Subject: Desk demonstrator for spherical motion

Hello,

We run robotics courses and need a teaching aid for our classrooms: a hand-turned spherical parallel manipulator, small enough for a desk. Its platform must turn in all three directions about one fixed point. The three inputs must share one upright axis, so that students can see how turning them together or against each other changes the motion. There is no power on the desks, so fingers do all the work.

The fixed point must be marked and open to view, and may not wander by more than 1 mm. Some teachers will replace the mark with a small specimen of up to 0.1 kg, centred on that point. The platform must spin without end and tilt at least 12 degrees in every direction, and it must stay where it is left.

With the platform level, it has to fit a cupboard space 200 mm across and 230 mm high. Teachers carry several at once, so each should weigh no more than 0.7 kg. It stands free, also on our drawing desks, which slope by up to 10 degrees. A student will steady it with one hand and turn it with the other. The rooms are dry but dusty.

Students are not gentle. With the base held, it should survive a hand pushing down on the platform with 50 N, a sideways knock of 30 N at the fixed point, and 2 N m on an input forced past the end of its travel.

We expect to take fifty a year for about five years. Each should cost no more than €150 to build, with any tooling spread over those years. How and where you have it made is up to you.

Kind regards

The designer's answer:

**A point that must stay open and still**

The brief turns on one point in space. Every joint axis has to pass through it, and nothing may occupy it except the mark or a specimen. A central post with a ball joint would fix the point simply, but the ball would sit where the specimen belongs. I therefore hold the platform from below on three legs, each with three hinges: a ring on the column, an elbow, and a pivot on the platform. All nine axes meet 200 mm above the desk.

The weight of a specimen centred there doesn't tend to turn any joint. The hard cases are the 50 N push, the 30 N knock and the forced input.

**Three inputs on one column**

The inputs could be three tubes running inside each other. Each tube's bearing would then have to surround the tube inside it, so the bearings would grow from tube to tube. Three stacked rings do the same job with three equal 6004 bearings, 20 × 42 × 12 mm.

Each ring is 53 mm across its 24 ribs and 16.5 mm high, with 1 mm between rings. I choose rubber-sealed bearings. They keep dust out, and their drag, estimated at 0.04 N m each, should hold a pose against about 0.012 N m from the weights. Fingers overcome one bearing's drag with 0.04 N m / 0.0265 m = 1.5 N.

**Angles that leave enough tilt**

The elbows lean 26 degrees from the column and the pivots 45 degrees. With 95 degrees between them in plan, each link spans 52.5 degrees. A leg reaches its dead centre when its pivot comes within 52.5 − 26 = 26.5 degrees of the column, which is 45 − 26.5 = 18.5 degrees of tilt. With pivots at 35 degrees and the same link span, that would happen at 8.5 degrees, inside the range that the brief needs.

There are no stops. Travel ends where neighbouring links meet, at 16 to 30 degrees of tilt depending on direction. One ring alone turns about 80 degrees each way.

**Cost and mass choose printed PETG**

There are ten different plastic shapes. Even at €4,000 a mould, tooling spread over 250 units adds €160 to each, more than the whole budget. Printing needs no moulds.

Machined aluminium fails on mass. At least 0.25 kg of the estimated 0.61 kg is plastic, and aluminium is 2.1 times as dense, which brings the total to at least 0.88 kg. I take PETG rather than PLA, which creeps out of press fits.

**A column squeezed by one bolt**

The base carries the first bearing journal. A shaft, a top shaft and an end plate follow, butted end to end on one M6 × 60 bolt. Their 25 mm shoulders touch only the bearings' inner rings, so the clamp force stays out of the balls. Two disc springs under the nut give about 650 N and follow the plastic as it creeps. Pressure under the 12 mm washers is 650 N / 79 mm² = 8 MPa.

A 30 N knock puts 30 N × 176 mm = 5.3 N m on the lowest butt. Rocking over the 19 mm end face takes 650 N × 9.5 mm = 6.2 N m, so at full preload the joint opens a little on one side but does not tip. About 0.06 mm of creep would use up that margin, so the column's creep has to be worked out, and springs added in series if it is more.

The base is 140 mm across, with six rubber strips near its rim. I allow for a mass centre 70 mm up and 20 mm off the axis. On a 10 degree slope its line of weight falls 20 + 70 × tan 10° = 32 mm out, and the feet reach 65 mm. On a 76 mm base they would reach only 34 mm, and a passing sleeve could send it over the edge onto someone's foot. The wide circle also helps the feet to grip: even at a friction of 0.5 they hold 6.0 N × 0.5 × 62 mm = 0.19 N m against turning, and the three column bearings drag 0.12 N m.

**Arms that bend across their layers**

Each arm is one print: ring, 12 × 12 mm post and elbow boss. The three differ in post height, which brings all elbows to one level, and in bearing depth. They print ring down, so the posts bend across their layers, where I allow 17 MPa. They are therefore solid, with a 4 mm root fillet.

On the lowest and tallest arm, 2 N m puts 36 N on the elbow, 60 mm above the root: 36 × 60 / 288 mm³ = 7.5 MPa. The corner raises this to an estimated 15 MPa. That leaves little margin, so the posts must become 14 mm wide, which isn't in the model yet: 15 × (12 / 14)² = 11 MPa.

**Six small joints aimed at one point**

Plain printed bores would be cheaper. With 0.2 mm of play in a 12 mm boss, though, an elbow 133 mm away could miss the point by 0.2 × 133 / 12 = 2.2 mm. I use 608 bearings in the elbows and flanged F608s in the pivots. In both places the working load presses the bearing onto a lip or shoulder.

These seats print aslant and may stray by 0.25 mm. Over the 7 mm width of a pivot bearing that is 2.6 mm at the centre. So the seat walls stand 0.2 mm off the outer ring, and the gap is filled with epoxy, which cures while a mandrel points the bore at the centre. Twelve crush ribs hold the bearing meanwhile.

Each M5 × 25 screw clamps only metal: a turned aluminium sleeve, the inner ring and a threaded aluminium insert set hot into the link. No plastic lies in that clamp to creep. Sleeve and insert come from the same bar.

**Links, platform and pointer**

One link shape serves all three legs. Its 12 × 10 mm bar bows outward, which leaves the platform room to swing, and twists from one boss to the other. It prints on its pivot boss, with the layers along the bar there and about 40 degrees across it at the elbow.

The platform is a 50 mm disc with three necks bent up to the lugs. It prints disc down, and only the bends need supports.

A black pointer with a 10 mm ball marks the centre. A 12 mm peg centres it, and one 4.8 × 32 mm screw from below holds it. A 30 N knock needs 30 × 66 / 17.1 = 116 N to keep the foot down, and the screw gives an estimated 400 N. There are no cables or hoses.

**Assembly and service**

1. Set the inserts into the links. Press the bearings into the arms, bond the elbow bearings, and press the base and the two shafts into the 6004s.
2. Stick on the feet, stack the arms, add the end plate and tighten the nut half a turn past snug.
3. On the bench, bond the pivot bearings into the platform, screw on the links, and fit the pointer last.
4. Lower this head onto the arms in a fixture, turn it over and drive the elbow screws.

To fit a specimen, an offset driver reaches the pointer's screw in the 50 mm above the column bolt. The 6004s push out again. A small bearing must first be warmed until its epoxy softens.

**Check against the brief**

- Three rotations, three inputs on one axis, endless spin: met, as the rings turn together without stops or cables.
- Fixed point marked and open to view: met. With the platform level, all but the pointer lies at least 40 mm below it.
- Tilt of 12 degrees: met, 16 degrees in the tightest direction. Beyond 18.5 degrees a ring can stop acting, and the other two lead it back.
- Size with the platform level: met, 205 mm high and about 165 mm across.
- Mass of 0.7 kg: to be tested on the scales. The rough estimate is 0.61 kg, or 0.64 kg with the arms solid. With every print solid it would be about 0.75 kg, so only the arms are.
- Wander of 1 mm: to be tested. It rests on the bonding fixture, the 6004s' tilting play and the legs' flex, which have to be added up first.
- Holding its pose, with the 0.1 kg specimen: to be tested, also at 10 degrees. No specimen holder is included; one has to be made to fit the platform's peg and screw.
- Standing at 10 degrees: to be tested in the worst pose.
- 50 N push: to be tested. Even if one lug's shoulder took it all, it would see 50 N / 75 mm² = 0.7 MPa. The bowed links are weaker, and their bending has to be worked out before release.
- 30 N knock and 2 N m: to be tested. The arms come near their limit, without a factor of 1.5, until their posts are widened. How the three legs share the knock isn't worked out yet, and must be.
- €150: not costed. Printing, stock bearings, one link shape and parts turned from one bar serve it, but parts, assembly and fixtures still have to be priced.

It can still be knocked over. On a level desk about 6.0 N × 65 / 200 = 1.9 N at the ball tips it, so the steadying hand is needed. Between turns no hand is there, and on a sloping desk, in the worst pose, 6.0 N × (65 − 32) / 200 = 1 N is enough. A still wider base would crowd the driver for the elbow screws and use up the mass that is left. Toppled, it reaches 65 + 205 = 270 mm from where its column stood, so a note in the box, still to be written, asks teachers to stand it at least 300 mm from the lower edge of a sloping desk. On its side it can still roll down the slope on its round base and drop onto someone's foot. The note therefore also asks for a board fixed along that edge, standing 70 mm high: as high as the middle of the fallen base, which then can't climb it. The hazard stays open: the buyer has to be asked whether the schools accept that distance and board, and hasn't answered yet.

design.py (build123d, millimetres) builds the pieces and their assembly, and ends with product, the parts list, where each made piece names the folder of its shop programs. Its other words: bodies: what moves as one, the first standing still; joins: how the copies of a body hold; joints: a tree, each at 0 in the pose drawn; after: joints that move first; holds_by: the pair that keeps a setting, or hand, or load; loops: pins that close a linkage; order: each copy with the way it comes from, and how far; show: about six seconds of the product at work; yearly: how many are made in a year; spec: the ratings, loads, sizes and flows of such a product; tools: tool points with their payload.

FILE: design.py
"""Hand-turned coaxial (3-RRR), printed in PETG.

Three ribbed rings turn on one column. Each carries an arm and a link, and the links carry the platform.
All nine axes meet in the ball of the pointer. There are no motors, cables or boards.
It stands free on a desk, and one hand steadies the base while the other turns the rings.
"""
from math import acos, atan2, copysign, cos, degrees, hypot, radians, sin, sqrt, tan

from build123d import *


# ---- Linkage
CENTRE_Z = 200  # where all axes meet
ELBOW_SLOPE = 26  # elbow axis, from the column
PIVOT_SLOPE = 45  # pivot axis, from the pointer
LINK_SPAN = 95  # from elbow to pivot in plan, with the platform level
ELBOW_REACH = 133  # centre to the lower face of an arm's boss
PIVOT_REACH = 72  # centre to the upper face of a lug
LUG_ANGLES = (0, 240, 120)  # the lugs that arms 1, 2 and 3 carry

POSE_X, POSE_Y = -0.5, -1.3

# ---- Travel from that pose. There are no stops: it ends where two neighbouring links meet, at 16 to 30 degrees of tilt
# Near some of these ends a leg passes its dead centre, where its ring stops acting; nothing locks, and the other rings lead it back
RING_2_RANGE, RING_3_RANGE = [-133, 85], [-75, 138]  # against ring 1
MAKE_WAY = 50  # the remaining ring stands so far aside for this; one ring alone turns about 80 each way
ELBOW_RANGE, PIVOT_RANGE = [-75, 91], [-42, 30]  # over all settings of the rings

# ---- Standard parts
BIG_BORE, BIG_D, BIG_W, BIG_INNER_D = 20, 42, 12, 27  # 6004 2RS
SMALL_BORE, SMALL_D, SMALL_W, SMALL_INNER_D = 8, 22, 7, 12.5  # 608 2RS
RIM_D, RIM_T = 25, 1.5  # the flange of an F608 2RS, which has the sizes of a 608 otherwise
BOLT_D, BOLT_L, BOLT_HEAD_D, BOLT_HEAD_H, BOLT_KEY = 6, 60, 10, 6, 5  # ISO 4762 M6
SCREW_D, SCREW_PITCH, SCREW_L, SCREW_HEAD_D, SCREW_HEAD_H, SCREW_KEY = 5, 0.8, 25, 9.5, 2.75, 3  # ISO 7380 M5
TAPPING_D, TAPPING_L, TAPPING_POINT, TAPPING_HEAD_D, TAPPING_HEAD_H = 4.8, 32, 3.8, 9.1, 4  # pan-head screw for plastics
NUT_AF, NUT_H = 10, 5.2  # ISO 4032 M6
WASHER_BORE, WASHER_D, WASHER_T = 6.4, 12, 1.6  # ISO 7089 M6
SPRING_BORE, SPRING_D, SPRING_T, SPRING_FREE_H = 6.2, 12.5, 0.7, 1  # disc spring DIN 2093 A 12.5
FOOT_L, FOOT_W, FOOT_H, FOOT_CORNER = 30, 10, 2, 2  # self-adhesive rubber strip
BEARING_EDGE = 0.3  # corners of the bearings' rings

# ---- Fits, on the diameter. All prints are used as they leave the printer
PRESS = 0.2  # on crush ribs
INSERT_PRESS = 0.1  # on the plain shank; the knurl stands 0.4 over it
PUSH = 0.2  # one print in another
SLIDE = 0.4  # a bought part that must drop in freely
LEAD = 0.5  # lead-in chamfers
EDGE = 0.4  # chamfer on edges that lie on the bed
CRUSH_COUNT, CRUSH_W, CRUSH_H, CRUSH_RAMP = 12, 0.8, 0.3, 1  # ribs in every bearing seat and on every journal
# The six small seats print aslant and stray more than their ribs press. Epoxy fills the 0.2 between wall and outer ring:
# it takes up the scatter, beds the ring all round and holds it both ways

# ---- Base and column
BASE_D, BASE_RIM_H, BASE_H, BASE_TOP_D, BASE_EDGE = 140, 4, 8, 50, 0.8
FOOT_COUNT, FOOT_CIRCLE_R, FOOT_ANGLE, FOOT_SINK = 6, 62, 45, 1  # along the rim: it tips over a line 65 from the axis
SHOULDER_D, SHOULDER_H = 25, 4.5  # between two 6004s; it touches only their inner rings
SPIGOT_D, SPIGOT_H = 12, 5  # centres the next shaft
PILOT_H = 3  # the end plate's, in the top bearing
BOLT_HOLE_D = 6.6  # M6 clearance
HEAD_POCKET_D, HEAD_POCKET_H = 12.6, 9  # for the ISO 4762 M6 head and its washer; it ends below the first shoulder
END_PLATE_D, END_PLATE_T = 40, 3
WELL_D, WELL_DEPTH = 17, 6.5  # for the nut and its socket spanner
SPRING_COUNT, SPRING_SQUEEZE = 2, 0.22  # in series they give 650 N, and follow the column as it creeps

# ---- Rings and arms
RING_D, RING_H, RING_GAP = 50, 16.5, 1
RIB_COUNT, RIB_D, RIB_BLEND = 24, 3, 1.5
RING_LIP_D = 38  # a cone that touches only the outer ring of a 6004
ARM_W, ARM_ROOT_H, HEEL = 12, 15, 9
ROOT_FILLET, KNEE_FILLET = 4, 8
POST_IN, POST_OUT = 34, 46

# ---- The six small joints. Each screw clamps only metal: sleeve, inner ring and insert
BOSS_D, BOSS_T, JOINT_GAP = 30, 12, 2.6
ELBOW_LIP_D, ELBOW_LIP_T = 19, 1.6  # under the outer ring of an elbow's 608, which the load presses onto it
RIM_ROOM_D = 25.6  # in a lug's underside; the load presses the bearing's flange onto its floor
COLLAR_D = 13
SCREW_HOLE_D = 5.5  # M5 clearance
FLANGE_D, FLANGE_T = 11.5, 0.8  # the sleeve's, between the screw's head and the inner ring
SLEEVE_D, SLEEVE_BORE, SLEEVE_L = SMALL_BORE - 0.03, 5.3, 9  # through the bore of a 608 and into the insert
INSERT_HEAD_H, INSERT_D, INSERT_L, INSERT_ROOM = 3.6, 9, 10, 0.6  # the joint's nut, set hot into the link
COUNTERBORE_DEPTH, COUNTERBORE_CONE = 2.4, 30  # takes the sleeve's end; its floor leads the screw to the thread
TURNED_EDGE = 0.3

# ---- Link
LINK_W, LINK_T, LINK_STUB, LINK_FILLET = 12, 10, 16, 1.5
ELBOW_HANDLE, PIVOT_HANDLE = 24, 30  # end handles of the bar's curve
BOW_ANGLE, BOW_R, BOW_DROP = 45, 75, 77  # its middle control point: from the elbow in plan, from the column, under the centre
LINK_SKEW = 9  # the bar leaves both bosses a little outward
LINK_SECTIONS = 15

# ---- Platform and pointer
DISC_D, DISC_T, DISC_DROP = 50, BOSS_T, 66  # its top lies DISC_DROP under the centre
NECK_W, NECK_INNER_R, NECK_OUTER_R, NECK_BLEND = 15, 12, 15, 3
PEG_D, PEG_H = 12, 3  # stands on the disc and centres the pointer's foot
TAPPING_HOLE_D, TAPPING_PILOT_D, TAPPING_ROOM = 5.3, 4, 2  # through the disc; in the pointer; beyond the screw's tip
POINTER_FOOT_D, POINTER_RIM_H, POINTER_FOOT_H = 35, 5, 9
STEM_ROOT_D, STEM_WAIST_D, STEM_TIP_D, STEM_BLEND, BALL_D = 15, 10, 6.5, 3, 10

# ---- Worked out
BASE_Z = FOOT_H - FOOT_SINK
RING_PITCH = RING_H + RING_GAP
RING_Z = [BASE_Z + BASE_H + RING_GAP + level * RING_PITCH for level in range(3)]
BIG_Z = [RING_Z[2] - steps * (BIG_W + SHOULDER_H) for steps in (2, 1, 0)]  # the top bearing is flush with its ring's underside
BASE_SEAT_H = BIG_Z[0] - BASE_Z
HEAD_Z = BASE_Z + HEAD_POCKET_H - WASHER_T
TOP_Z = RING_Z[2] + RING_PITCH + END_PLATE_T
WELL_Z = TOP_Z - WELL_DEPTH
SPRING_H = SPRING_FREE_H - SPRING_SQUEEZE
NUT_Z = WELL_Z + WASHER_T + SPRING_COUNT * SPRING_H
THREAD_START = COUNTERBORE_DEPTH + (SMALL_BORE - SCREW_D) / 2 * tan(radians(COUNTERBORE_CONE))
CENTRE = Vector(0, 0, CENTRE_Z)
UP = (Align.CENTER, Align.CENTER, Align.MIN)


def axis_frame(azimuth, slope):
    """A joint's frame at the centre: the joint lies along -Z, +X points up and outward."""
    return Rot(0, 0, azimuth) * Rot(0, -slope, 0)


def elbow_face(azimuth):
    """The lower face of an arm's boss, seen from the centre; +Z runs into the boss."""
    return axis_frame(azimuth, ELBOW_SLOPE) * Pos(0, 0, -ELBOW_REACH)


def pivot_face(azimuth):
    """The face of a lug that shows the bearing, seen from the centre; +Z runs into the lug."""
    return axis_frame(azimuth, PIVOT_SLOPE) * Pos(0, 0, -PIVOT_REACH) * Rot(180, 0, 0)


def on_slope(slope, reach, *, radius=None, drop=None):
    """(radius, height from the centre) of a point on a boss's face: its middle, or where it has the given radius or drop."""
    s, c = sin(radians(slope)), cos(radians(slope))
    if radius is not None:
        return radius, -(reach - radius * s) / c
    if drop is not None:
        return (reach - drop * c) / s, -drop
    return reach * s, -reach * c


# In the link's own frame the centre is the origin and the pivot boss lies flat under it.
LINK_HOME = axis_frame(LINK_SPAN, PIVOT_SLOPE).inverse()
LINK_ELBOW = LINK_HOME * elbow_face(0) * Rot(0, 0, -LINK_SKEW)
LINK_PIVOT = LINK_HOME * pivot_face(LINK_SPAN) * Rot(0, 0, -LINK_SKEW)
LINK_ENDS = ((LINK_ELBOW, ELBOW_LIP_T), (LINK_PIVOT, 0))  # each with the depth of its bearing


def turned(points):
    """A solid of revolution about Z from (radius, z) corners."""
    with BuildPart() as body:
        with BuildSketch(Plane.XZ):
            with BuildLine():
                Polyline(*points, close=True)
            make_face()
        revolve(axis=Axis.Z)
    return body.part


def crush_ribs(wall, crest, root, mouth):
    """Ribs on a round wall, from z = root toward the mouth, where they ramp down into it; wall and crest are radii."""
    back, ramp = 2 * wall - crest, mouth + copysign(CRUSH_RAMP, root - mouth)
    with BuildPart() as ribs:
        with PolarLocations(wall, CRUSH_COUNT, 180 / CRUSH_COUNT):
            Box(4 * CRUSH_H, CRUSH_W, 2 * max(root, mouth), align=UP)
        add(turned([(back, root), (crest, root), (crest, ramp), (wall, mouth), (back, mouth)]), mode=Mode.INTERSECT)
    return ribs.part


def seat_radii(bearing_d):
    """The wall of a bearing's seat, and the crests of its ribs."""
    crest = (bearing_d - PRESS) / 2
    return crest + CRUSH_H, crest


def elbow_seat():
    """The room for a 608 in an arm's boss: it goes in from the link's side, and lies on the lip."""
    (wall, crest), lip = seat_radii(SMALL_D), ELBOW_LIP_D / 2
    with BuildPart() as room:
        add(turned([(0, 0), (lip, 0), (lip, ELBOW_LIP_T), (wall, ELBOW_LIP_T), (wall, BOSS_T - LEAD), (wall + LEAD, BOSS_T), (0, BOSS_T)]))
        add(crush_ribs(wall, crest, ELBOW_LIP_T, ELBOW_LIP_T + SMALL_W + CRUSH_RAMP), mode=Mode.SUBTRACT)
    return room.part


def pivot_seat():
    """The room for an F608 in a lug: it goes in from the link's side until its flange meets the shoulder, and then lies flush with the upper face."""
    (wall, crest), rim, shoulder, e = seat_radii(SMALL_D), RIM_ROOM_D / 2, SMALL_W - RIM_T, BEARING_EDGE
    with BuildPart() as room:  # shoulder and ribs
        add(turned([(0, 0), (wall + e, 0), (wall, e), (wall, shoulder - e), (wall + e, shoulder), (rim, shoulder), (rim, BOSS_T - LEAD), (rim + LEAD, BOSS_T), (0, BOSS_T)]))
        add(crush_ribs(wall, crest, e, shoulder - e), mode=Mode.SUBTRACT)
    return room.part


def ring_seat(depth):
    """The room for a 6004 in a ring: it goes in from below, and a 45 degree lip that prints unsupported rests on its corner."""
    (wall, crest), lip = seat_radii(BIG_D), RING_LIP_D / 2
    apex = depth + BIG_W + BIG_D / 2 - BEARING_EDGE
    with BuildPart() as room:
        add(turned([(0, 0), (wall + LEAD, 0), (wall, LEAD), (wall, apex - wall), (lip, apex - lip), (lip, RING_H), (0, RING_H)]))
        add(crush_ribs(wall, crest, depth + BIG_W, LEAD), mode=Mode.SUBTRACT)
    return room.part


def journal(length, spigot):
    """A ribbed journal for a 6004, on z = 0. Its end butts on the next piece, so that the bolt only squeezes the column."""
    crest, s, hole, top = (BIG_BORE + PRESS) / 2, SPIGOT_D / 2, BOLT_HOLE_D / 2, length + SPIGOT_H
    wall = crest - CRUSH_H
    end = [(s, length), (s, top - LEAD), (s - LEAD, top), (hole + LEAD, top), (hole, top - LEAD)] if spigot else [(hole, length)]
    with BuildPart() as body:
        add(turned([(hole, 0), (wall, 0), (wall, length - BEARING_EDGE), (wall - BEARING_EDGE, length), *end]))
        add(crush_ribs(wall, crest, 0, length - LEAD))
    return body.part


def make_base():
    """A shallow conical foot with the first shaft of the column."""
    r, s, pocket, hole = BASE_D / 2, SHOULDER_D / 2, HEAD_POCKET_D / 2, BOLT_HOLE_D / 2
    with BuildPart() as base:
        add(turned([(hole, BASE_SEAT_H), (hole, HEAD_POCKET_H), (pocket, HEAD_POCKET_H), (pocket, LEAD), (pocket + LEAD, 0), (r - EDGE, 0), (r, EDGE), (r, BASE_RIM_H),
                    (BASE_TOP_D / 2, BASE_H), (s, BASE_H), (s, BASE_SEAT_H)]))
        fillet(base.edges().filter_by(GeomType.CIRCLE).filter_by_position(Axis.Z, BASE_RIM_H, BASE_RIM_H), BASE_EDGE)
        with Locations((0, 0, BASE_SEAT_H)):
            add(journal(BIG_W, spigot=True))
        with BuildSketch():  # recesses for the feet
            with PolarLocations(FOOT_CIRCLE_R, FOOT_COUNT, FOOT_ANGLE):
                RectangleRounded(FOOT_W + SLIDE, FOOT_L + SLIDE, FOOT_CORNER + SLIDE / 2)
        extrude(amount=FOOT_SINK, mode=Mode.SUBTRACT)
    return base.part


def build_shaft(length, spigot):
    """A shoulder that spaces two bearings, and the journal of the upper one. The socket's roof is a cone that prints unsupported."""
    r, socket, hole = SHOULDER_D / 2, (SPIGOT_D + PUSH) / 2, BOLT_HOLE_D / 2
    with BuildPart() as shaft:
        add(turned([(0, 0), (r - EDGE, 0), (r, EDGE), (r, SHOULDER_H), (0, SHOULDER_H)]))
        with Locations((0, 0, SHOULDER_H)):
            add(journal(length, spigot))
        add(turned([(0, 0), (socket + LEAD, 0), (socket, LEAD), (socket, SPIGOT_H), (0, SPIGOT_H + socket)]), mode=Mode.SUBTRACT)
    return shaft.part


def make_shaft():
    return build_shaft(BIG_W, spigot=True)


def make_top_shaft():
    return build_shaft(BIG_W - PILOT_H, spigot=False)


def make_end_plate():
    """Solid from the nut's washer down to the top shaft's end. It shuts in the top inner ring, and covers the top ring's bore without touching it."""
    r, s, well, hole = END_PLATE_D / 2, SHOULDER_D / 2, WELL_D / 2, BOLT_HOLE_D / 2
    top = TOP_Z - BIG_Z[2] - BIG_W
    with BuildPart() as plate:  # pilot and well
        add(turned([(hole, 0), (s, 0), (s, top - END_PLATE_T), (r, top - END_PLATE_T), (r, top - EDGE), (r - EDGE, top),
                    (well + EDGE, top), (well, top - EDGE), (well, top - WELL_DEPTH), (hole, top - WELL_DEPTH)]))
        add(journal(PILOT_H, spigot=False), rotation=(180, 0, 0))
    return plate.part


def build_arm(level):
    """A ribbed ring with its post and elbow boss. The three differ in the height of the post and the depth of the ring's seat."""
    centre = CENTRE_Z - RING_Z[level]
    lower, upper = ELBOW_REACH, ELBOW_REACH - BOSS_T
    neck = [on_slope(ELBOW_SLOPE, lower, radius=POST_OUT), on_slope(ELBOW_SLOPE, lower), on_slope(ELBOW_SLOPE, upper), on_slope(ELBOW_SLOPE, upper, radius=POST_IN)]
    root, elbow = BIG_D / 2, Pos(0, 0, centre) * elbow_face(0)
    with BuildPart() as arm:
        with BuildSketch() as grip:
            Circle(RING_D / 2)
            with PolarLocations(RING_D / 2, RIB_COUNT):
                Circle(RIB_D / 2)
            fillet([v for v in grip.vertices() if hypot(v.X, v.Y) < (RING_D + RIB_D / 2) / 2], RIB_BLEND)
        extrude(amount=RING_H)
        with BuildSketch(Plane.XZ) as side:
            with BuildLine():
                Polyline((root, 0), (POST_OUT - HEEL, 0), (POST_OUT, HEEL), *[(r, centre + z) for r, z in neck], (POST_IN, ARM_ROOT_H), (root, ARM_ROOT_H), close=True)
            make_face()
            fillet(side.vertices().sort_by_distance((POST_IN, ARM_ROOT_H))[0], ROOT_FILLET)
            fillet(side.vertices().sort_by_distance((POST_IN, centre + neck[-1][1]))[0], KNEE_FILLET)
        extrude(amount=ARM_W / 2, both=True)
        with Locations(elbow):
            Cylinder(BOSS_D / 2, BOSS_T, align=UP, rotation=(0, 0, 180))
            add(elbow_seat(), mode=Mode.SUBTRACT)
        add(ring_seat(BIG_Z[level] - RING_Z[level]), mode=Mode.SUBTRACT)
    return arm.part


def make_lower_arm():
    return build_arm(0)


def make_middle_arm():
    return build_arm(1)


def make_upper_arm():
    return build_arm(2)


def make_link():
    """Two bosses aimed at the centre, and a bar that leaves both sideways and twists as it climbs."""
    near = BOSS_T + JOINT_GAP
    start, end = (Plane(face * Pos(0, LINK_STUB, near + LINK_T / 2)) for face in (LINK_ELBOW, LINK_PIVOT))
    bow = (LINK_HOME * Rot(0, 0, BOW_ANGLE) * Pos(BOW_R, 0, -BOW_DROP)).position
    spine = Edge.make_bezier(start.origin, start.origin + start.y_dir * ELBOW_HANDLE, bow, end.origin + end.y_dir * PIVOT_HANDLE, end.origin)
    with BuildPart() as link:
        for k in range(LINK_SECTIONS):
            t = k / (LINK_SECTIONS - 1)
            along = spine.tangent_at(t)
            twist = sin(radians(90 * t)) ** 2  # eased, so that the bar runs flush into both bosses
            inward = start.z_dir * (1 - twist) - end.z_dir * twist
            with BuildSketch(Plane(spine.position_at(t), x_dir=along.cross(inward), z_dir=along)):
                Rectangle(LINK_W, LINK_T)
        loft()
        for face, depth in LINK_ENDS:
            with BuildSketch(Plane(face).offset(near)) as eye:
                Circle(BOSS_D / 2)
                Rectangle(LINK_W, LINK_STUB, align=(Align.CENTER, Align.MIN))
                fillet(eye.vertices().group_by(Axis.Y)[-2], LINK_FILLET)
            extrude(amount=LINK_T)
            collar = depth + SMALL_W + INSERT_HEAD_H
            bore, hole, floor, far = (INSERT_D - INSERT_PRESS) / 2, SCREW_HOLE_D / 2, INSERT_L + INSERT_ROOM, near + LINK_T - collar
            with Locations(face * Pos(0, 0, collar)):
                Cylinder(COLLAR_D / 2, near - collar, align=UP)
                # The insert's bore
                add(turned([(0, 0), (bore + LEAD, 0), (bore, LEAD), (bore, floor), (hole, floor), (hole, far - EDGE), (hole + EDGE, far), (0, far)]), mode=Mode.SUBTRACT)
    return link.part


def off_middle(edge):
    """True for an edge that lies off the plane y = 0, where the cylinders have their seams."""
    return abs(edge.center().Y) > NECK_W / 4


def make_platform():
    """A disc with three necks bent up to the lugs. The origin is the centre of rotation."""
    upper, lower, bottom, root = PIVOT_REACH, PIVOT_REACH + BOSS_T, DISC_DROP + DISC_T, DISC_D / 3
    inner_bend, outer_bend = on_slope(PIVOT_SLOPE, upper, drop=DISC_DROP), on_slope(PIVOT_SLOPE, lower, drop=bottom)
    with BuildPart() as lug:
        with BuildSketch(Plane.XZ) as side:
            with BuildLine():
                Polyline((root, -bottom), outer_bend, on_slope(PIVOT_SLOPE, lower), on_slope(PIVOT_SLOPE, upper), inner_bend, (root, -DISC_DROP), close=True)
            make_face()
            fillet(side.vertices().sort_by_distance(inner_bend)[0], NECK_INNER_R)
            fillet(side.vertices().sort_by_distance(outer_bend)[0], NECK_OUTER_R)
        extrude(amount=NECK_W / 2, both=True)
        with Locations(pivot_face(0)):
            Cylinder(BOSS_D / 2, BOSS_T, align=UP, rotation=(0, 0, 180))
        fillet(lug.edges().filter_by(Axis(pivot_face(0))).filter_by(off_middle), NECK_BLEND)
        with Locations(pivot_face(0)):
            add(pivot_seat(), mode=Mode.SUBTRACT)
    peg, hole, top = PEG_D / 2, TAPPING_HOLE_D / 2, PEG_H - DISC_DROP
    with BuildPart() as platform:
        with Locations((0, 0, -bottom)):
            Cylinder(DISC_D / 2, DISC_T, align=UP)
        with PolarLocations(0, len(LUG_ANGLES)):
            add(lug.part)
        fillet(platform.edges().filter_by(Axis.Z).filter_by(off_middle), NECK_BLEND)
        # The pointer's peg, and the hole of its screw, whose head bears on the face that lay on the bed
        add(turned([(0, -DISC_DROP), (peg, -DISC_DROP), (peg, top - LEAD), (peg - LEAD, top), (0, top)]))
        add(turned([(0, -bottom), (hole + EDGE, -bottom), (hole, EDGE - bottom), (hole, top), (0, top)]), mode=Mode.SUBTRACT)
    return platform.part


def make_pointer():
    """A slightly hollow cone on a flared foot, with the ball at the centre of rotation. A screw from below draws its flat sole onto the platform."""
    foot, neck = POINTER_FOOT_D / 2, DISC_DROP - BALL_D / 4
    root, tip = (STEM_ROOT_D / 2, POINTER_FOOT_H), (STEM_TIP_D / 2, neck)
    socket, roof, pilot, end = (PEG_D + PUSH) / 2, PEG_H + LEAD, TAPPING_PILOT_D / 2, TAPPING_L - DISC_T + TAPPING_ROOM
    with BuildPart() as pointer:
        with BuildSketch(Plane.XZ) as side:
            with BuildLine():
                Polyline(tip, (0, neck), (0, 0), (foot - EDGE, 0), (foot, EDGE), (foot, POINTER_RIM_H - LEAD), (foot - LEAD, POINTER_RIM_H), root)
                ThreePointArc(root, (STEM_WAIST_D / 2, (POINTER_FOOT_H + neck) / 2), tip)
            make_face()
            fillet(side.vertices().sort_by_distance(root)[0], STEM_BLEND)
        revolve(axis=Axis.Z)
        with Locations((0, 0, DISC_DROP)):
            Sphere(BALL_D / 2)
        # The socket for the peg and the screw's pilot hole; their roofs are cones that print unsupported
        add(turned([(0, 0), (socket + LEAD, 0), (socket, LEAD), (socket, roof), (pilot, roof + socket - pilot), (pilot, end), (0, end + pilot)]), mode=Mode.SUBTRACT)
    return pointer.part


def make_sleeve():
    """The pilot of a joint: it centres the insert on the 608, and its flange seats the screw's head. Its end stays off the insert's floor."""
    r, bore, e = SLEEVE_D / 2, SLEEVE_BORE / 2, TURNED_EDGE
    with BuildPart() as sleeve:
        add(turned([(bore, -FLANGE_T), (FLANGE_D / 2, -FLANGE_T), (FLANGE_D / 2, 0), (r, 0), (r, SLEEVE_L - e), (r - e, SLEEVE_L), (bore + e, SLEEVE_L), (bore, SLEEVE_L - e)]))
    return sleeve.part


def make_insert():
    """The nut of a joint, tapped M5. Its head bears on the inner ring of a 608, and its knurled shank is set hot into the link."""
    r, bore, thread, e, end = INSERT_D / 2, SMALL_BORE / 2, SCREW_D / 2, TURNED_EDGE, INSERT_HEAD_H + INSERT_L
    with BuildPart() as insert:
        add(turned([(thread, THREAD_START), (bore, COUNTERBORE_DEPTH), (bore, e), (bore + e, 0), (FLANGE_D / 2, 0), (FLANGE_D / 2, INSERT_HEAD_H), (r, INSERT_HEAD_H), (r, end - LEAD), (r - LEAD, end), (thread, end)]))
    return insert.part


# ---- Bought parts
def inner_ring(bore, d, width):
    with BuildPart() as ring:
        Cylinder(d / 2, width, align=UP)
        Hole(bore / 2)
        chamfer(ring.edges().filter_by(GeomType.CIRCLE).group_by(SortBy.RADIUS)[0], BEARING_EDGE)
    return ring.part


def outer_ring(inner_d, d, width):
    """The outer ring with its two seals, which lie a little under its faces."""
    lip, rim, r, step = inner_d / 2 + 0.05, d / 2 - width / 6, d / 2, BEARING_EDGE
    return turned([(lip, step), (rim, step), (rim, 0), (r - step, 0), (r, step), (r, width - step), (r - step, width), (rim, width), (rim, width - step), (lip, width - step)])


def make_big_inner_ring():
    return inner_ring(BIG_BORE, BIG_INNER_D, BIG_W)


def make_big_outer_ring():
    return outer_ring(BIG_INNER_D, BIG_D, BIG_W)


def make_small_inner_ring():
    return inner_ring(SMALL_BORE, SMALL_INNER_D, SMALL_W)


def make_small_outer_ring():
    return outer_ring(SMALL_INNER_D, SMALL_D, SMALL_W)


def make_flanged_inner_ring():
    return inner_ring(SMALL_BORE, SMALL_INNER_D, SMALL_W)


def make_flanged_outer_ring():
    with BuildPart() as ring:
        add(outer_ring(SMALL_INNER_D, SMALL_D, SMALL_W))
        with BuildSketch(Plane.XY.offset(SMALL_W)):  # the flange
            Circle(RIM_D / 2)
            Circle(SMALL_D / 2 - BEARING_EDGE, mode=Mode.SUBTRACT)
        extrude(amount=-RIM_T)
    return ring.part


def socket_screw(d, length, head, key, key_depth):
    with BuildPart() as screw:
        add(turned([(0, -length), (d / 2 - 0.6, -length), (d / 2, 0.6 - length), (d / 2, 0), *head]))
        with BuildSketch(Plane.XY.offset(head[-1][1])):
            RegularPolygon(key / sqrt(3), 6)
        extrude(amount=-key_depth, mode=Mode.SUBTRACT)
    return screw.part


def make_column_bolt():
    r, h = BOLT_HEAD_D / 2, BOLT_HEAD_H
    return socket_screw(BOLT_D, BOLT_L, [(r, 0), (r, h - 0.6), (r - 0.5, h), (0, h)], BOLT_KEY, 3.3)


def make_joint_screw():
    r, h = SCREW_HEAD_D / 2, SCREW_HEAD_H
    return socket_screw(SCREW_D, SCREW_L, [(r, 0), (r, 0.4), (r - 0.45, 1.1), (r - 1.5, 2.1), (1.9, h), (0, h)], SCREW_KEY, 2)


def make_pointer_screw():
    r, head, h = TAPPING_D / 2, TAPPING_HEAD_D / 2, TAPPING_HEAD_H
    with BuildPart() as screw:
        add(turned([(0, -TAPPING_L), (0.5, -TAPPING_L), (r, TAPPING_POINT - TAPPING_L), (r, 0), (head, 0), (head, h - 1.7), (head - 1.5, h), (0, h)]))
        with BuildSketch(Plane.XY.offset(h)):  # cross recess
            Rectangle(TAPPING_D, 1)
            Rectangle(1, TAPPING_D)
        extrude(amount=-h / 2, mode=Mode.SUBTRACT)
    return screw.part


def make_column_nut():
    r, corner = NUT_AF / 2, NUT_AF / sqrt(3)
    bevel = (corner - r) * tan(radians(40))
    with BuildPart() as nut:
        with BuildSketch():
            RegularPolygon(corner, 6)
        extrude(amount=NUT_H)
        add(turned([(BOLT_D / 2, 0), (r, 0), (corner + 0.01, bevel), (corner + 0.01, NUT_H - bevel), (r, NUT_H), (BOLT_D / 2, NUT_H)]), mode=Mode.INTERSECT)
    return nut.part


def make_column_washer():
    with BuildPart() as washer:
        Cylinder(WASHER_D / 2, WASHER_T, align=UP)
        Hole(WASHER_BORE / 2)
    return washer.part


def make_disc_spring():
    """As fitted; it stands on its rim."""
    with BuildPart() as spring:
        add(turned([(SPRING_D / 2, 0), (SPRING_D / 2, SPRING_T), (SPRING_BORE / 2, SPRING_H), (SPRING_BORE / 2, SPRING_H - SPRING_T)]))
    return spring.part


def make_foot():
    with BuildPart() as foot:
        with BuildSketch():
            RectangleRounded(FOOT_W, FOOT_L, FOOT_CORNER)
        extrude(amount=-FOOT_H)
    return foot.part


def outward(face):
    """The unit vector from the centre toward a joint."""
    return face.position.normalized()


def arm_azimuth(pivot):
    """Where an arm stands when its link holds this pivot."""
    link_cos = outward(LINK_ELBOW).dot(outward(LINK_PIVOT))
    p, slope = outward(pivot), radians(ELBOW_SLOPE)
    return degrees(atan2(p.Y, p.X) - acos((link_cos + cos(slope) * p.Z) / (sin(slope) * hypot(p.X, p.Y))))


def pair_frame(elbow, pivot):
    """The frame at the centre that two joints of a link span."""
    return Plane((0, 0, 0), x_dir=outward(elbow).cross(outward(pivot)), z_dir=outward(pivot)).location


AT_CENTRE = Pos(CENTRE)
SWING = Rot(POSE_X, POSE_Y, 0)
PIVOTS = [SWING * pivot_face(angle) for angle in LUG_ANGLES]
ARM_ANGLES = [arm_azimuth(pivot) for pivot in PIVOTS]
ELBOWS = [elbow_face(angle) for angle in ARM_ANGLES]
LINKS = [AT_CENTRE * pair_frame(e, p) * pair_frame(LINK_ELBOW, LINK_PIVOT).inverse() for e, p in zip(ELBOWS, PIVOTS)]
ARMS = [Pos(0, 0, z) * Rot(0, 0, angle) for z, angle in zip(RING_Z, ARM_ANGLES)]
BEARINGS = [*[AT_CENTRE * face * Pos(0, 0, ELBOW_LIP_T) for face in ELBOWS], *[AT_CENTRE * face for face in PIVOTS]]  # 1 to 3 elbows, 4 to 6 pivots

if __name__ == "__main__":
    link, sleeve, insert, foot = make_link(), make_sleeve(), make_insert(), make_foot()
    big_inner, big_outer, small_inner, small_outer = make_big_inner_ring(), make_big_outer_ring(), make_small_inner_ring(), make_small_outer_ring()
    flanged_inner, flanged_outer = make_flanged_inner_ring(), make_flanged_outer_ring()
    screw, column_washer, disc_spring = make_joint_screw(), make_column_washer(), make_disc_spring()
    assembly = Compound(children=[
        Pos(0, 0, BASE_Z) * make_base(),  # Base-1
        *[Pos(0, 0, FOOT_H) * place * foot for place in PolarLocations(FOOT_CIRCLE_R, FOOT_COUNT, FOOT_ANGLE)],  # Foot
        Pos(0, 0, BIG_Z[0] + BIG_W) * make_shaft(),  # Shaft-1
        Pos(0, 0, BIG_Z[1] + BIG_W) * make_top_shaft(),  # Top shaft-1
        Pos(0, 0, BIG_Z[2] + BIG_W) * make_end_plate(),  # End plate-1
        *[Pos(0, 0, z) * column_washer for z in (HEAD_Z, WELL_Z)],  # Column washer
        *[Pos(0, 0, NUT_Z - SPRING_H) * Rot(turn, 0, 0) * disc_spring for turn in (180, 0)],  # Disc spring
        Pos(0, 0, HEAD_Z) * Rot(180, 0, 0) * make_column_bolt(),  # Column bolt-1
        Pos(0, 0, NUT_Z) * make_column_nut(),  # Column nut-1
        *[Pos(0, 0, z) * big_inner for z in BIG_Z],  # Big inner ring
        *[Pos(0, 0, z) * big_outer for z in BIG_Z],  # Big outer ring
        ARMS[0] * make_lower_arm(),  # Lower arm-1
        ARMS[1] * make_middle_arm(),  # Middle arm-1
        ARMS[2] * make_upper_arm(),  # Upper arm-1
        *[place * link for place in LINKS],  # Link
        AT_CENTRE * SWING * make_platform(),  # Platform-1
        AT_CENTRE * SWING * Pos(0, 0, -DISC_DROP) * make_pointer(),  # Pointer-1
        AT_CENTRE * SWING * Pos(0, 0, -DISC_DROP - DISC_T) * Rot(180, 0, 0) * make_pointer_screw(),  # Pointer screw-1
        *[place * small_inner for place in BEARINGS[:3]],  # Small inner ring
        *[place * small_outer for place in BEARINGS[:3]],  # Small outer ring
        *[place * flanged_inner for place in BEARINGS[3:]],  # Flanged inner ring
        *[place * flanged_outer for place in BEARINGS[3:]],  # Flanged outer ring
        *[place * sleeve for place in BEARINGS],  # Sleeve
        *[place * Pos(0, 0, SMALL_W) * insert for place in BEARINGS],  # Insert
        *[place * Pos(0, 0, -FLANGE_T) * Rot(180, 0, 0) * screw for place in BEARINGS],  # Joint screw
    ])

LEGS = (1, 2, 3)
ARM_NAMES = ("Lower arm-1", "Middle arm-1", "Upper arm-1")
JOURNALS = ("Base-1", "Shaft-1", "Top shaft-1")
SLANTED_SEATS = [pair for k, arm in zip(LEGS, ARM_NAMES) for pair in ((f"Small outer ring-{k}", arm), (f"Flanged outer ring-{k}", "Platform-1"))]
F608 = "flanged ball bearing F608 2RS 8 x 22 x 7"
ABOVE, BELOW = [0, 0, 1], [0, 0, -1]


def way(place, sign=1):
    """A place's Z axis as a list."""
    return list(Plane(place).z_dir * sign)


def ring_axis(k):
    return {"at": [0, 0, BIG_Z[k - 1] + BIG_W / 2], "axis": ABOVE}


def small_axis(n):
    return {"at": list((BEARINGS[n - 1] * Pos(0, 0, SMALL_W / 2)).position), "axis": way(BEARINGS[n - 1])}


def printed(folder, finish="white plastic"):
    return {"folder": folder, "material": "PETG", "finish": finish}


def small_bearing_step(kind, k, n):
    """Pressed home from the link's side. Thin epoxy is then run in round the outer ring, and cures in a fixture that aims the bore at the centre."""
    return {"put": [f"{kind} outer ring-{k}", f"{kind} inner ring-{k}"], "from": way(BEARINGS[n - 1]), "travel": 14}


def screw_steps(n):
    """Head up: the sleeve drops in and hangs on its flange, and the screw takes 2 N m, about 2 kN."""
    return [{"put": [f"Sleeve-{n}"], "from": way(BEARINGS[n - 1], -1), "travel": 12}, {"put": [f"Joint screw-{n}"], "from": way(BEARINGS[n - 1], -1), "travel": 28}]


def leg_steps(k):
    """A link with its inserts, and an arm with its bearings and shaft, built on the bench."""
    return [
        {"group": f"link {k}", "steps": [  # both inserts are set in one fixture, which aims them at the centre
            {"put": [f"Link-{k}"]},
            *[{"put": [f"Insert-{n}"], "from": way(BEARINGS[n - 1], -1), "travel": 12} for n in (k, k + 3)],
        ]},
        {"group": f"arm {k}", "steps": [
            {"put": [ARM_NAMES[k - 1]]},
            {"put": [f"Big outer ring-{k}", f"Big inner ring-{k}"], "from": BELOW, "travel": 17},
            small_bearing_step("Small", k, k),
            {"put": [JOURNALS[k - 1]], "from": BELOW, "travel": 22},  # with the inner ring backed up
        ]},
    ]


def pivot_steps(k):
    """A link is held under its lug, and screwed to it."""
    return [{"put": [f"@link {k}"], "from": way(BEARINGS[k + 2]), "travel": 10}, *screw_steps(k + 3)]


product = {
    "name": "Hand-turned coaxial",
    "yearly": 50,
    "pieces": {
        "Base": printed("base"),
        "Shaft": printed("shaft"),
        "Top shaft": printed("top_shaft"),
        "End plate": printed("end_plate"),
        "Lower arm": printed("lower_arm"),
        "Middle arm": printed("middle_arm"),
        "Upper arm": printed("upper_arm"),
        "Link": printed("link"),
        "Platform": printed("platform"),
        "Pointer": printed("pointer", "black plastic"),
        "Sleeve": {"folder": "sleeve", "material": "aluminium 6061-T6", "finish": "aluminium"},
        "Insert": {"folder": "insert", "material": "aluminium 6061-T6", "finish": "aluminium",
                   "threads": [{"male": False, "d": SCREW_D, "pitch": SCREW_PITCH, "from": [0, 0, THREAD_START], "to": [0, 0, INSERT_HEAD_H + INSERT_L]}]},
        # Each bearing is one bought 2RS unit of bright steel; its black rubber seals and its balls count with the outer ring
        "Big inner ring": {"bought": "BEARING 6004", "grams": 17},  # 69 g a bearing
        "Big outer ring": {"bought": "BEARING 6004", "finish": "blackened steel", "grams": 52},
        "Small inner ring": {"bought": "BEARING 608", "grams": 3},  # 12 g a bearing
        "Small outer ring": {"bought": "BEARING 608", "finish": "blackened steel", "grams": 9},
        "Flanged inner ring": {"bought": F608, "material": "steel", "grams": 3},  # 13 g a bearing
        "Flanged outer ring": {"bought": F608, "material": "steel", "finish": "blackened steel", "grams": 10},
        "Column bolt": {"bought": "ISO4762 M6x60", "finish": "blackened steel"},
        "Column washer": {"bought": "ISO7089 M6"},
        "Disc spring": {"bought": "disc spring DIN 2093 A 12.5 (12.5 x 6.2 x 0.7, 1.0 high free)", "material": "spring steel", "finish": "blackened steel", "grams": 0.5},
        "Column nut": {"bought": "ISO4032 M6"},
        "Joint screw": {"bought": "ISO7380 M5x25", "finish": "blackened steel"},
        "Pointer screw": {"bought": "TAPPING 4.8x32", "finish": "blackened steel"},
        "Foot": {"bought": "self-adhesive rubber foot 30 x 10 x 2", "material": "rubber", "finish": "black rubber", "grams": 0.7},
    },
    "bodies": {
        "column": ["Base-1"],
        **{f"arm {k}": [ARM_NAMES[k - 1], f"Big outer ring-{k}", f"Small outer ring-{k}"] for k in LEGS},
        **{f"link {k}": [f"Link-{k}", f"Small inner ring-{k}", f"Flanged inner ring-{k}", *[f"{name}-{n}" for name in ("Sleeve", "Insert", "Joint screw") for n in (k, k + 3)]] for k in LEGS},
        "platform": ["Platform-1", "Pointer-1", "Pointer screw-1", *[f"Flanged outer ring-{k}" for k in LEGS]],
    },
    "joins": [
        *[[f"Big inner ring-{k}", JOURNALS[k - 1], "press"] for k in LEGS],
        ["Big inner ring-3", "End plate-1", "press"],
        *[[f"Big outer ring-{k}", ARM_NAMES[k - 1], "press"] for k in LEGS],
        *[[ring, seat, join] for ring, seat in SLANTED_SEATS for join in ("glue", "press")],
        *[[f"Insert-{n}", f"Link-{k}", "press"] for k in LEGS for n in (k, k + 3)],
        *[[f"Foot-{k + 1}", "Base-1", "glue"] for k in range(FOOT_COUNT)],  # self-adhesive
    ],
    "joints": [
        # Each ring runs on its own bearing on the column, and all are endless together, but an arm can't pass its neighbour.
        # So rings 2 and 3 are listed on arm 1, with their bearings as loops, and ring 1 carries the spin
        # The drag of a bearing's two seals, about 0.04 N m against 0.012 at most from the weights, keeps a ring where it is left;
        {"name": "ring 1", "type": "hinge", "on": "column", "moves": "arm 1", **ring_axis(1)},
        {"name": "ring 2", "type": "hinge", "on": "arm 1", "moves": "arm 2", **ring_axis(2), "range": RING_2_RANGE, "after": {"ring 3": -MAKE_WAY}, "holds_by": ["Big outer ring-2", "Big inner ring-2"]},
        {"name": "ring 3", "type": "hinge", "on": "arm 1", "moves": "arm 3", **ring_axis(3), "range": RING_3_RANGE, "after": {"ring 2": MAKE_WAY}, "holds_by": ["Big outer ring-3", "Big inner ring-3"]},
        *[{"name": f"elbow {k}", "type": "hinge", "on": f"arm {k}", "moves": f"link {k}", **small_axis(k), "range": ELBOW_RANGE} for k in LEGS],
        {"name": "pivot 1", "type": "hinge", "on": "link 1", "moves": "platform", **small_axis(4), "range": PIVOT_RANGE},
    ],
    "loops": [  # pivots 2 and 3, then the bearings of rings 2 and 3
        *[{"between": [f"link {k}", "platform"], **small_axis(k + 3)} for k in LEGS[1:]],
        *[{"between": ["column", f"arm {k}"], **ring_axis(k)} for k in LEGS[1:]],
    ],
    # The fingers turn the rings directly: there are no drives, supply rails or cables.
    "tools": [{"on": "Pointer-1", "at": list(CENTRE), "payload_kg": 0.1}],
    "order": [
        *[step for k in LEGS for step in leg_steps(k)],
        {"put": ["@arm 1"]},
        {"put": [f"Foot-{k + 1}" for k in range(FOOT_COUNT)], "from": BELOW, "travel": 5},
        *[{"put": [f"@arm {k}"], "from": ABOVE, "travel": 80} for k in LEGS[1:]],
        {"put": ["End plate-1"], "from": ABOVE, "travel": 15},
        {"group": "bolt", "steps": [{"put": ["Column bolt-1"]}, {"put": ["Column washer-1"], "from": ABOVE, "travel": 62}]},
        {"put": ["@bolt"], "from": BELOW, "travel": 72},
        *[{"put": [name], "from": ABOVE, "travel": 12} for name in ("Column washer-2", "Disc spring-1", "Disc spring-2")],
        {"put": ["Column nut-1"], "from": ABOVE, "travel": 10},  # half a turn past snug
        {"group": "head", "steps": [  # built off the column, so that a straight driver reaches the pointer's screw
            {"put": ["Platform-1"]},
            *[small_bearing_step("Flanged", k, k + 3) for k in LEGS],
            *[step for k in LEGS for step in pivot_steps(k)],
            {"put": ["Pointer-1"], "from": way(SWING), "travel": 15},  # after the pivot screws, which point at its ball
            {"put": ["Pointer screw-1"], "from": way(SWING, -1), "travel": 35},  # 0.5 N m past its forming torque, about 400 N
        ]},
        {"put": ["@head"], "from": ABOVE, "travel": 60},  # in a fixture that holds arms and links at home; it is then turned over for the elbow screws
        *[step for k in LEGS for step in screw_steps(k)],
    ],
    "show": [
        {"move": {"ring 1": 0, "ring 2": 60, "ring 3": 0}, "seconds": 1},
        {"move": {"ring 1": 0, "ring 2": 0, "ring 3": 60}, "seconds": 1},
        {"move": {"ring 1": 60, "ring 2": -60, "ring 3": -60}, "seconds": 1},
        {"move": {"ring 1": 300, "ring 2": -60, "ring 3": 0}, "seconds": 2.5},
        {"move": {"ring 1": 360, "ring 2": 0, "ring 3": 0}, "seconds": 1},
    ],
    "spec": {
        "grams": 610,
        "loads": [
            {"on": "Platform-1", "newtons": 50, "way": BELOW},
            {"on": "Pointer-1", "newtons": 30, "way": [1, 0, 0], "at": list(CENTRE)},
            *[{"joint": f"ring {k}", "newton_metres": 2} for k in LEGS[1:]],
        ],
    },
}
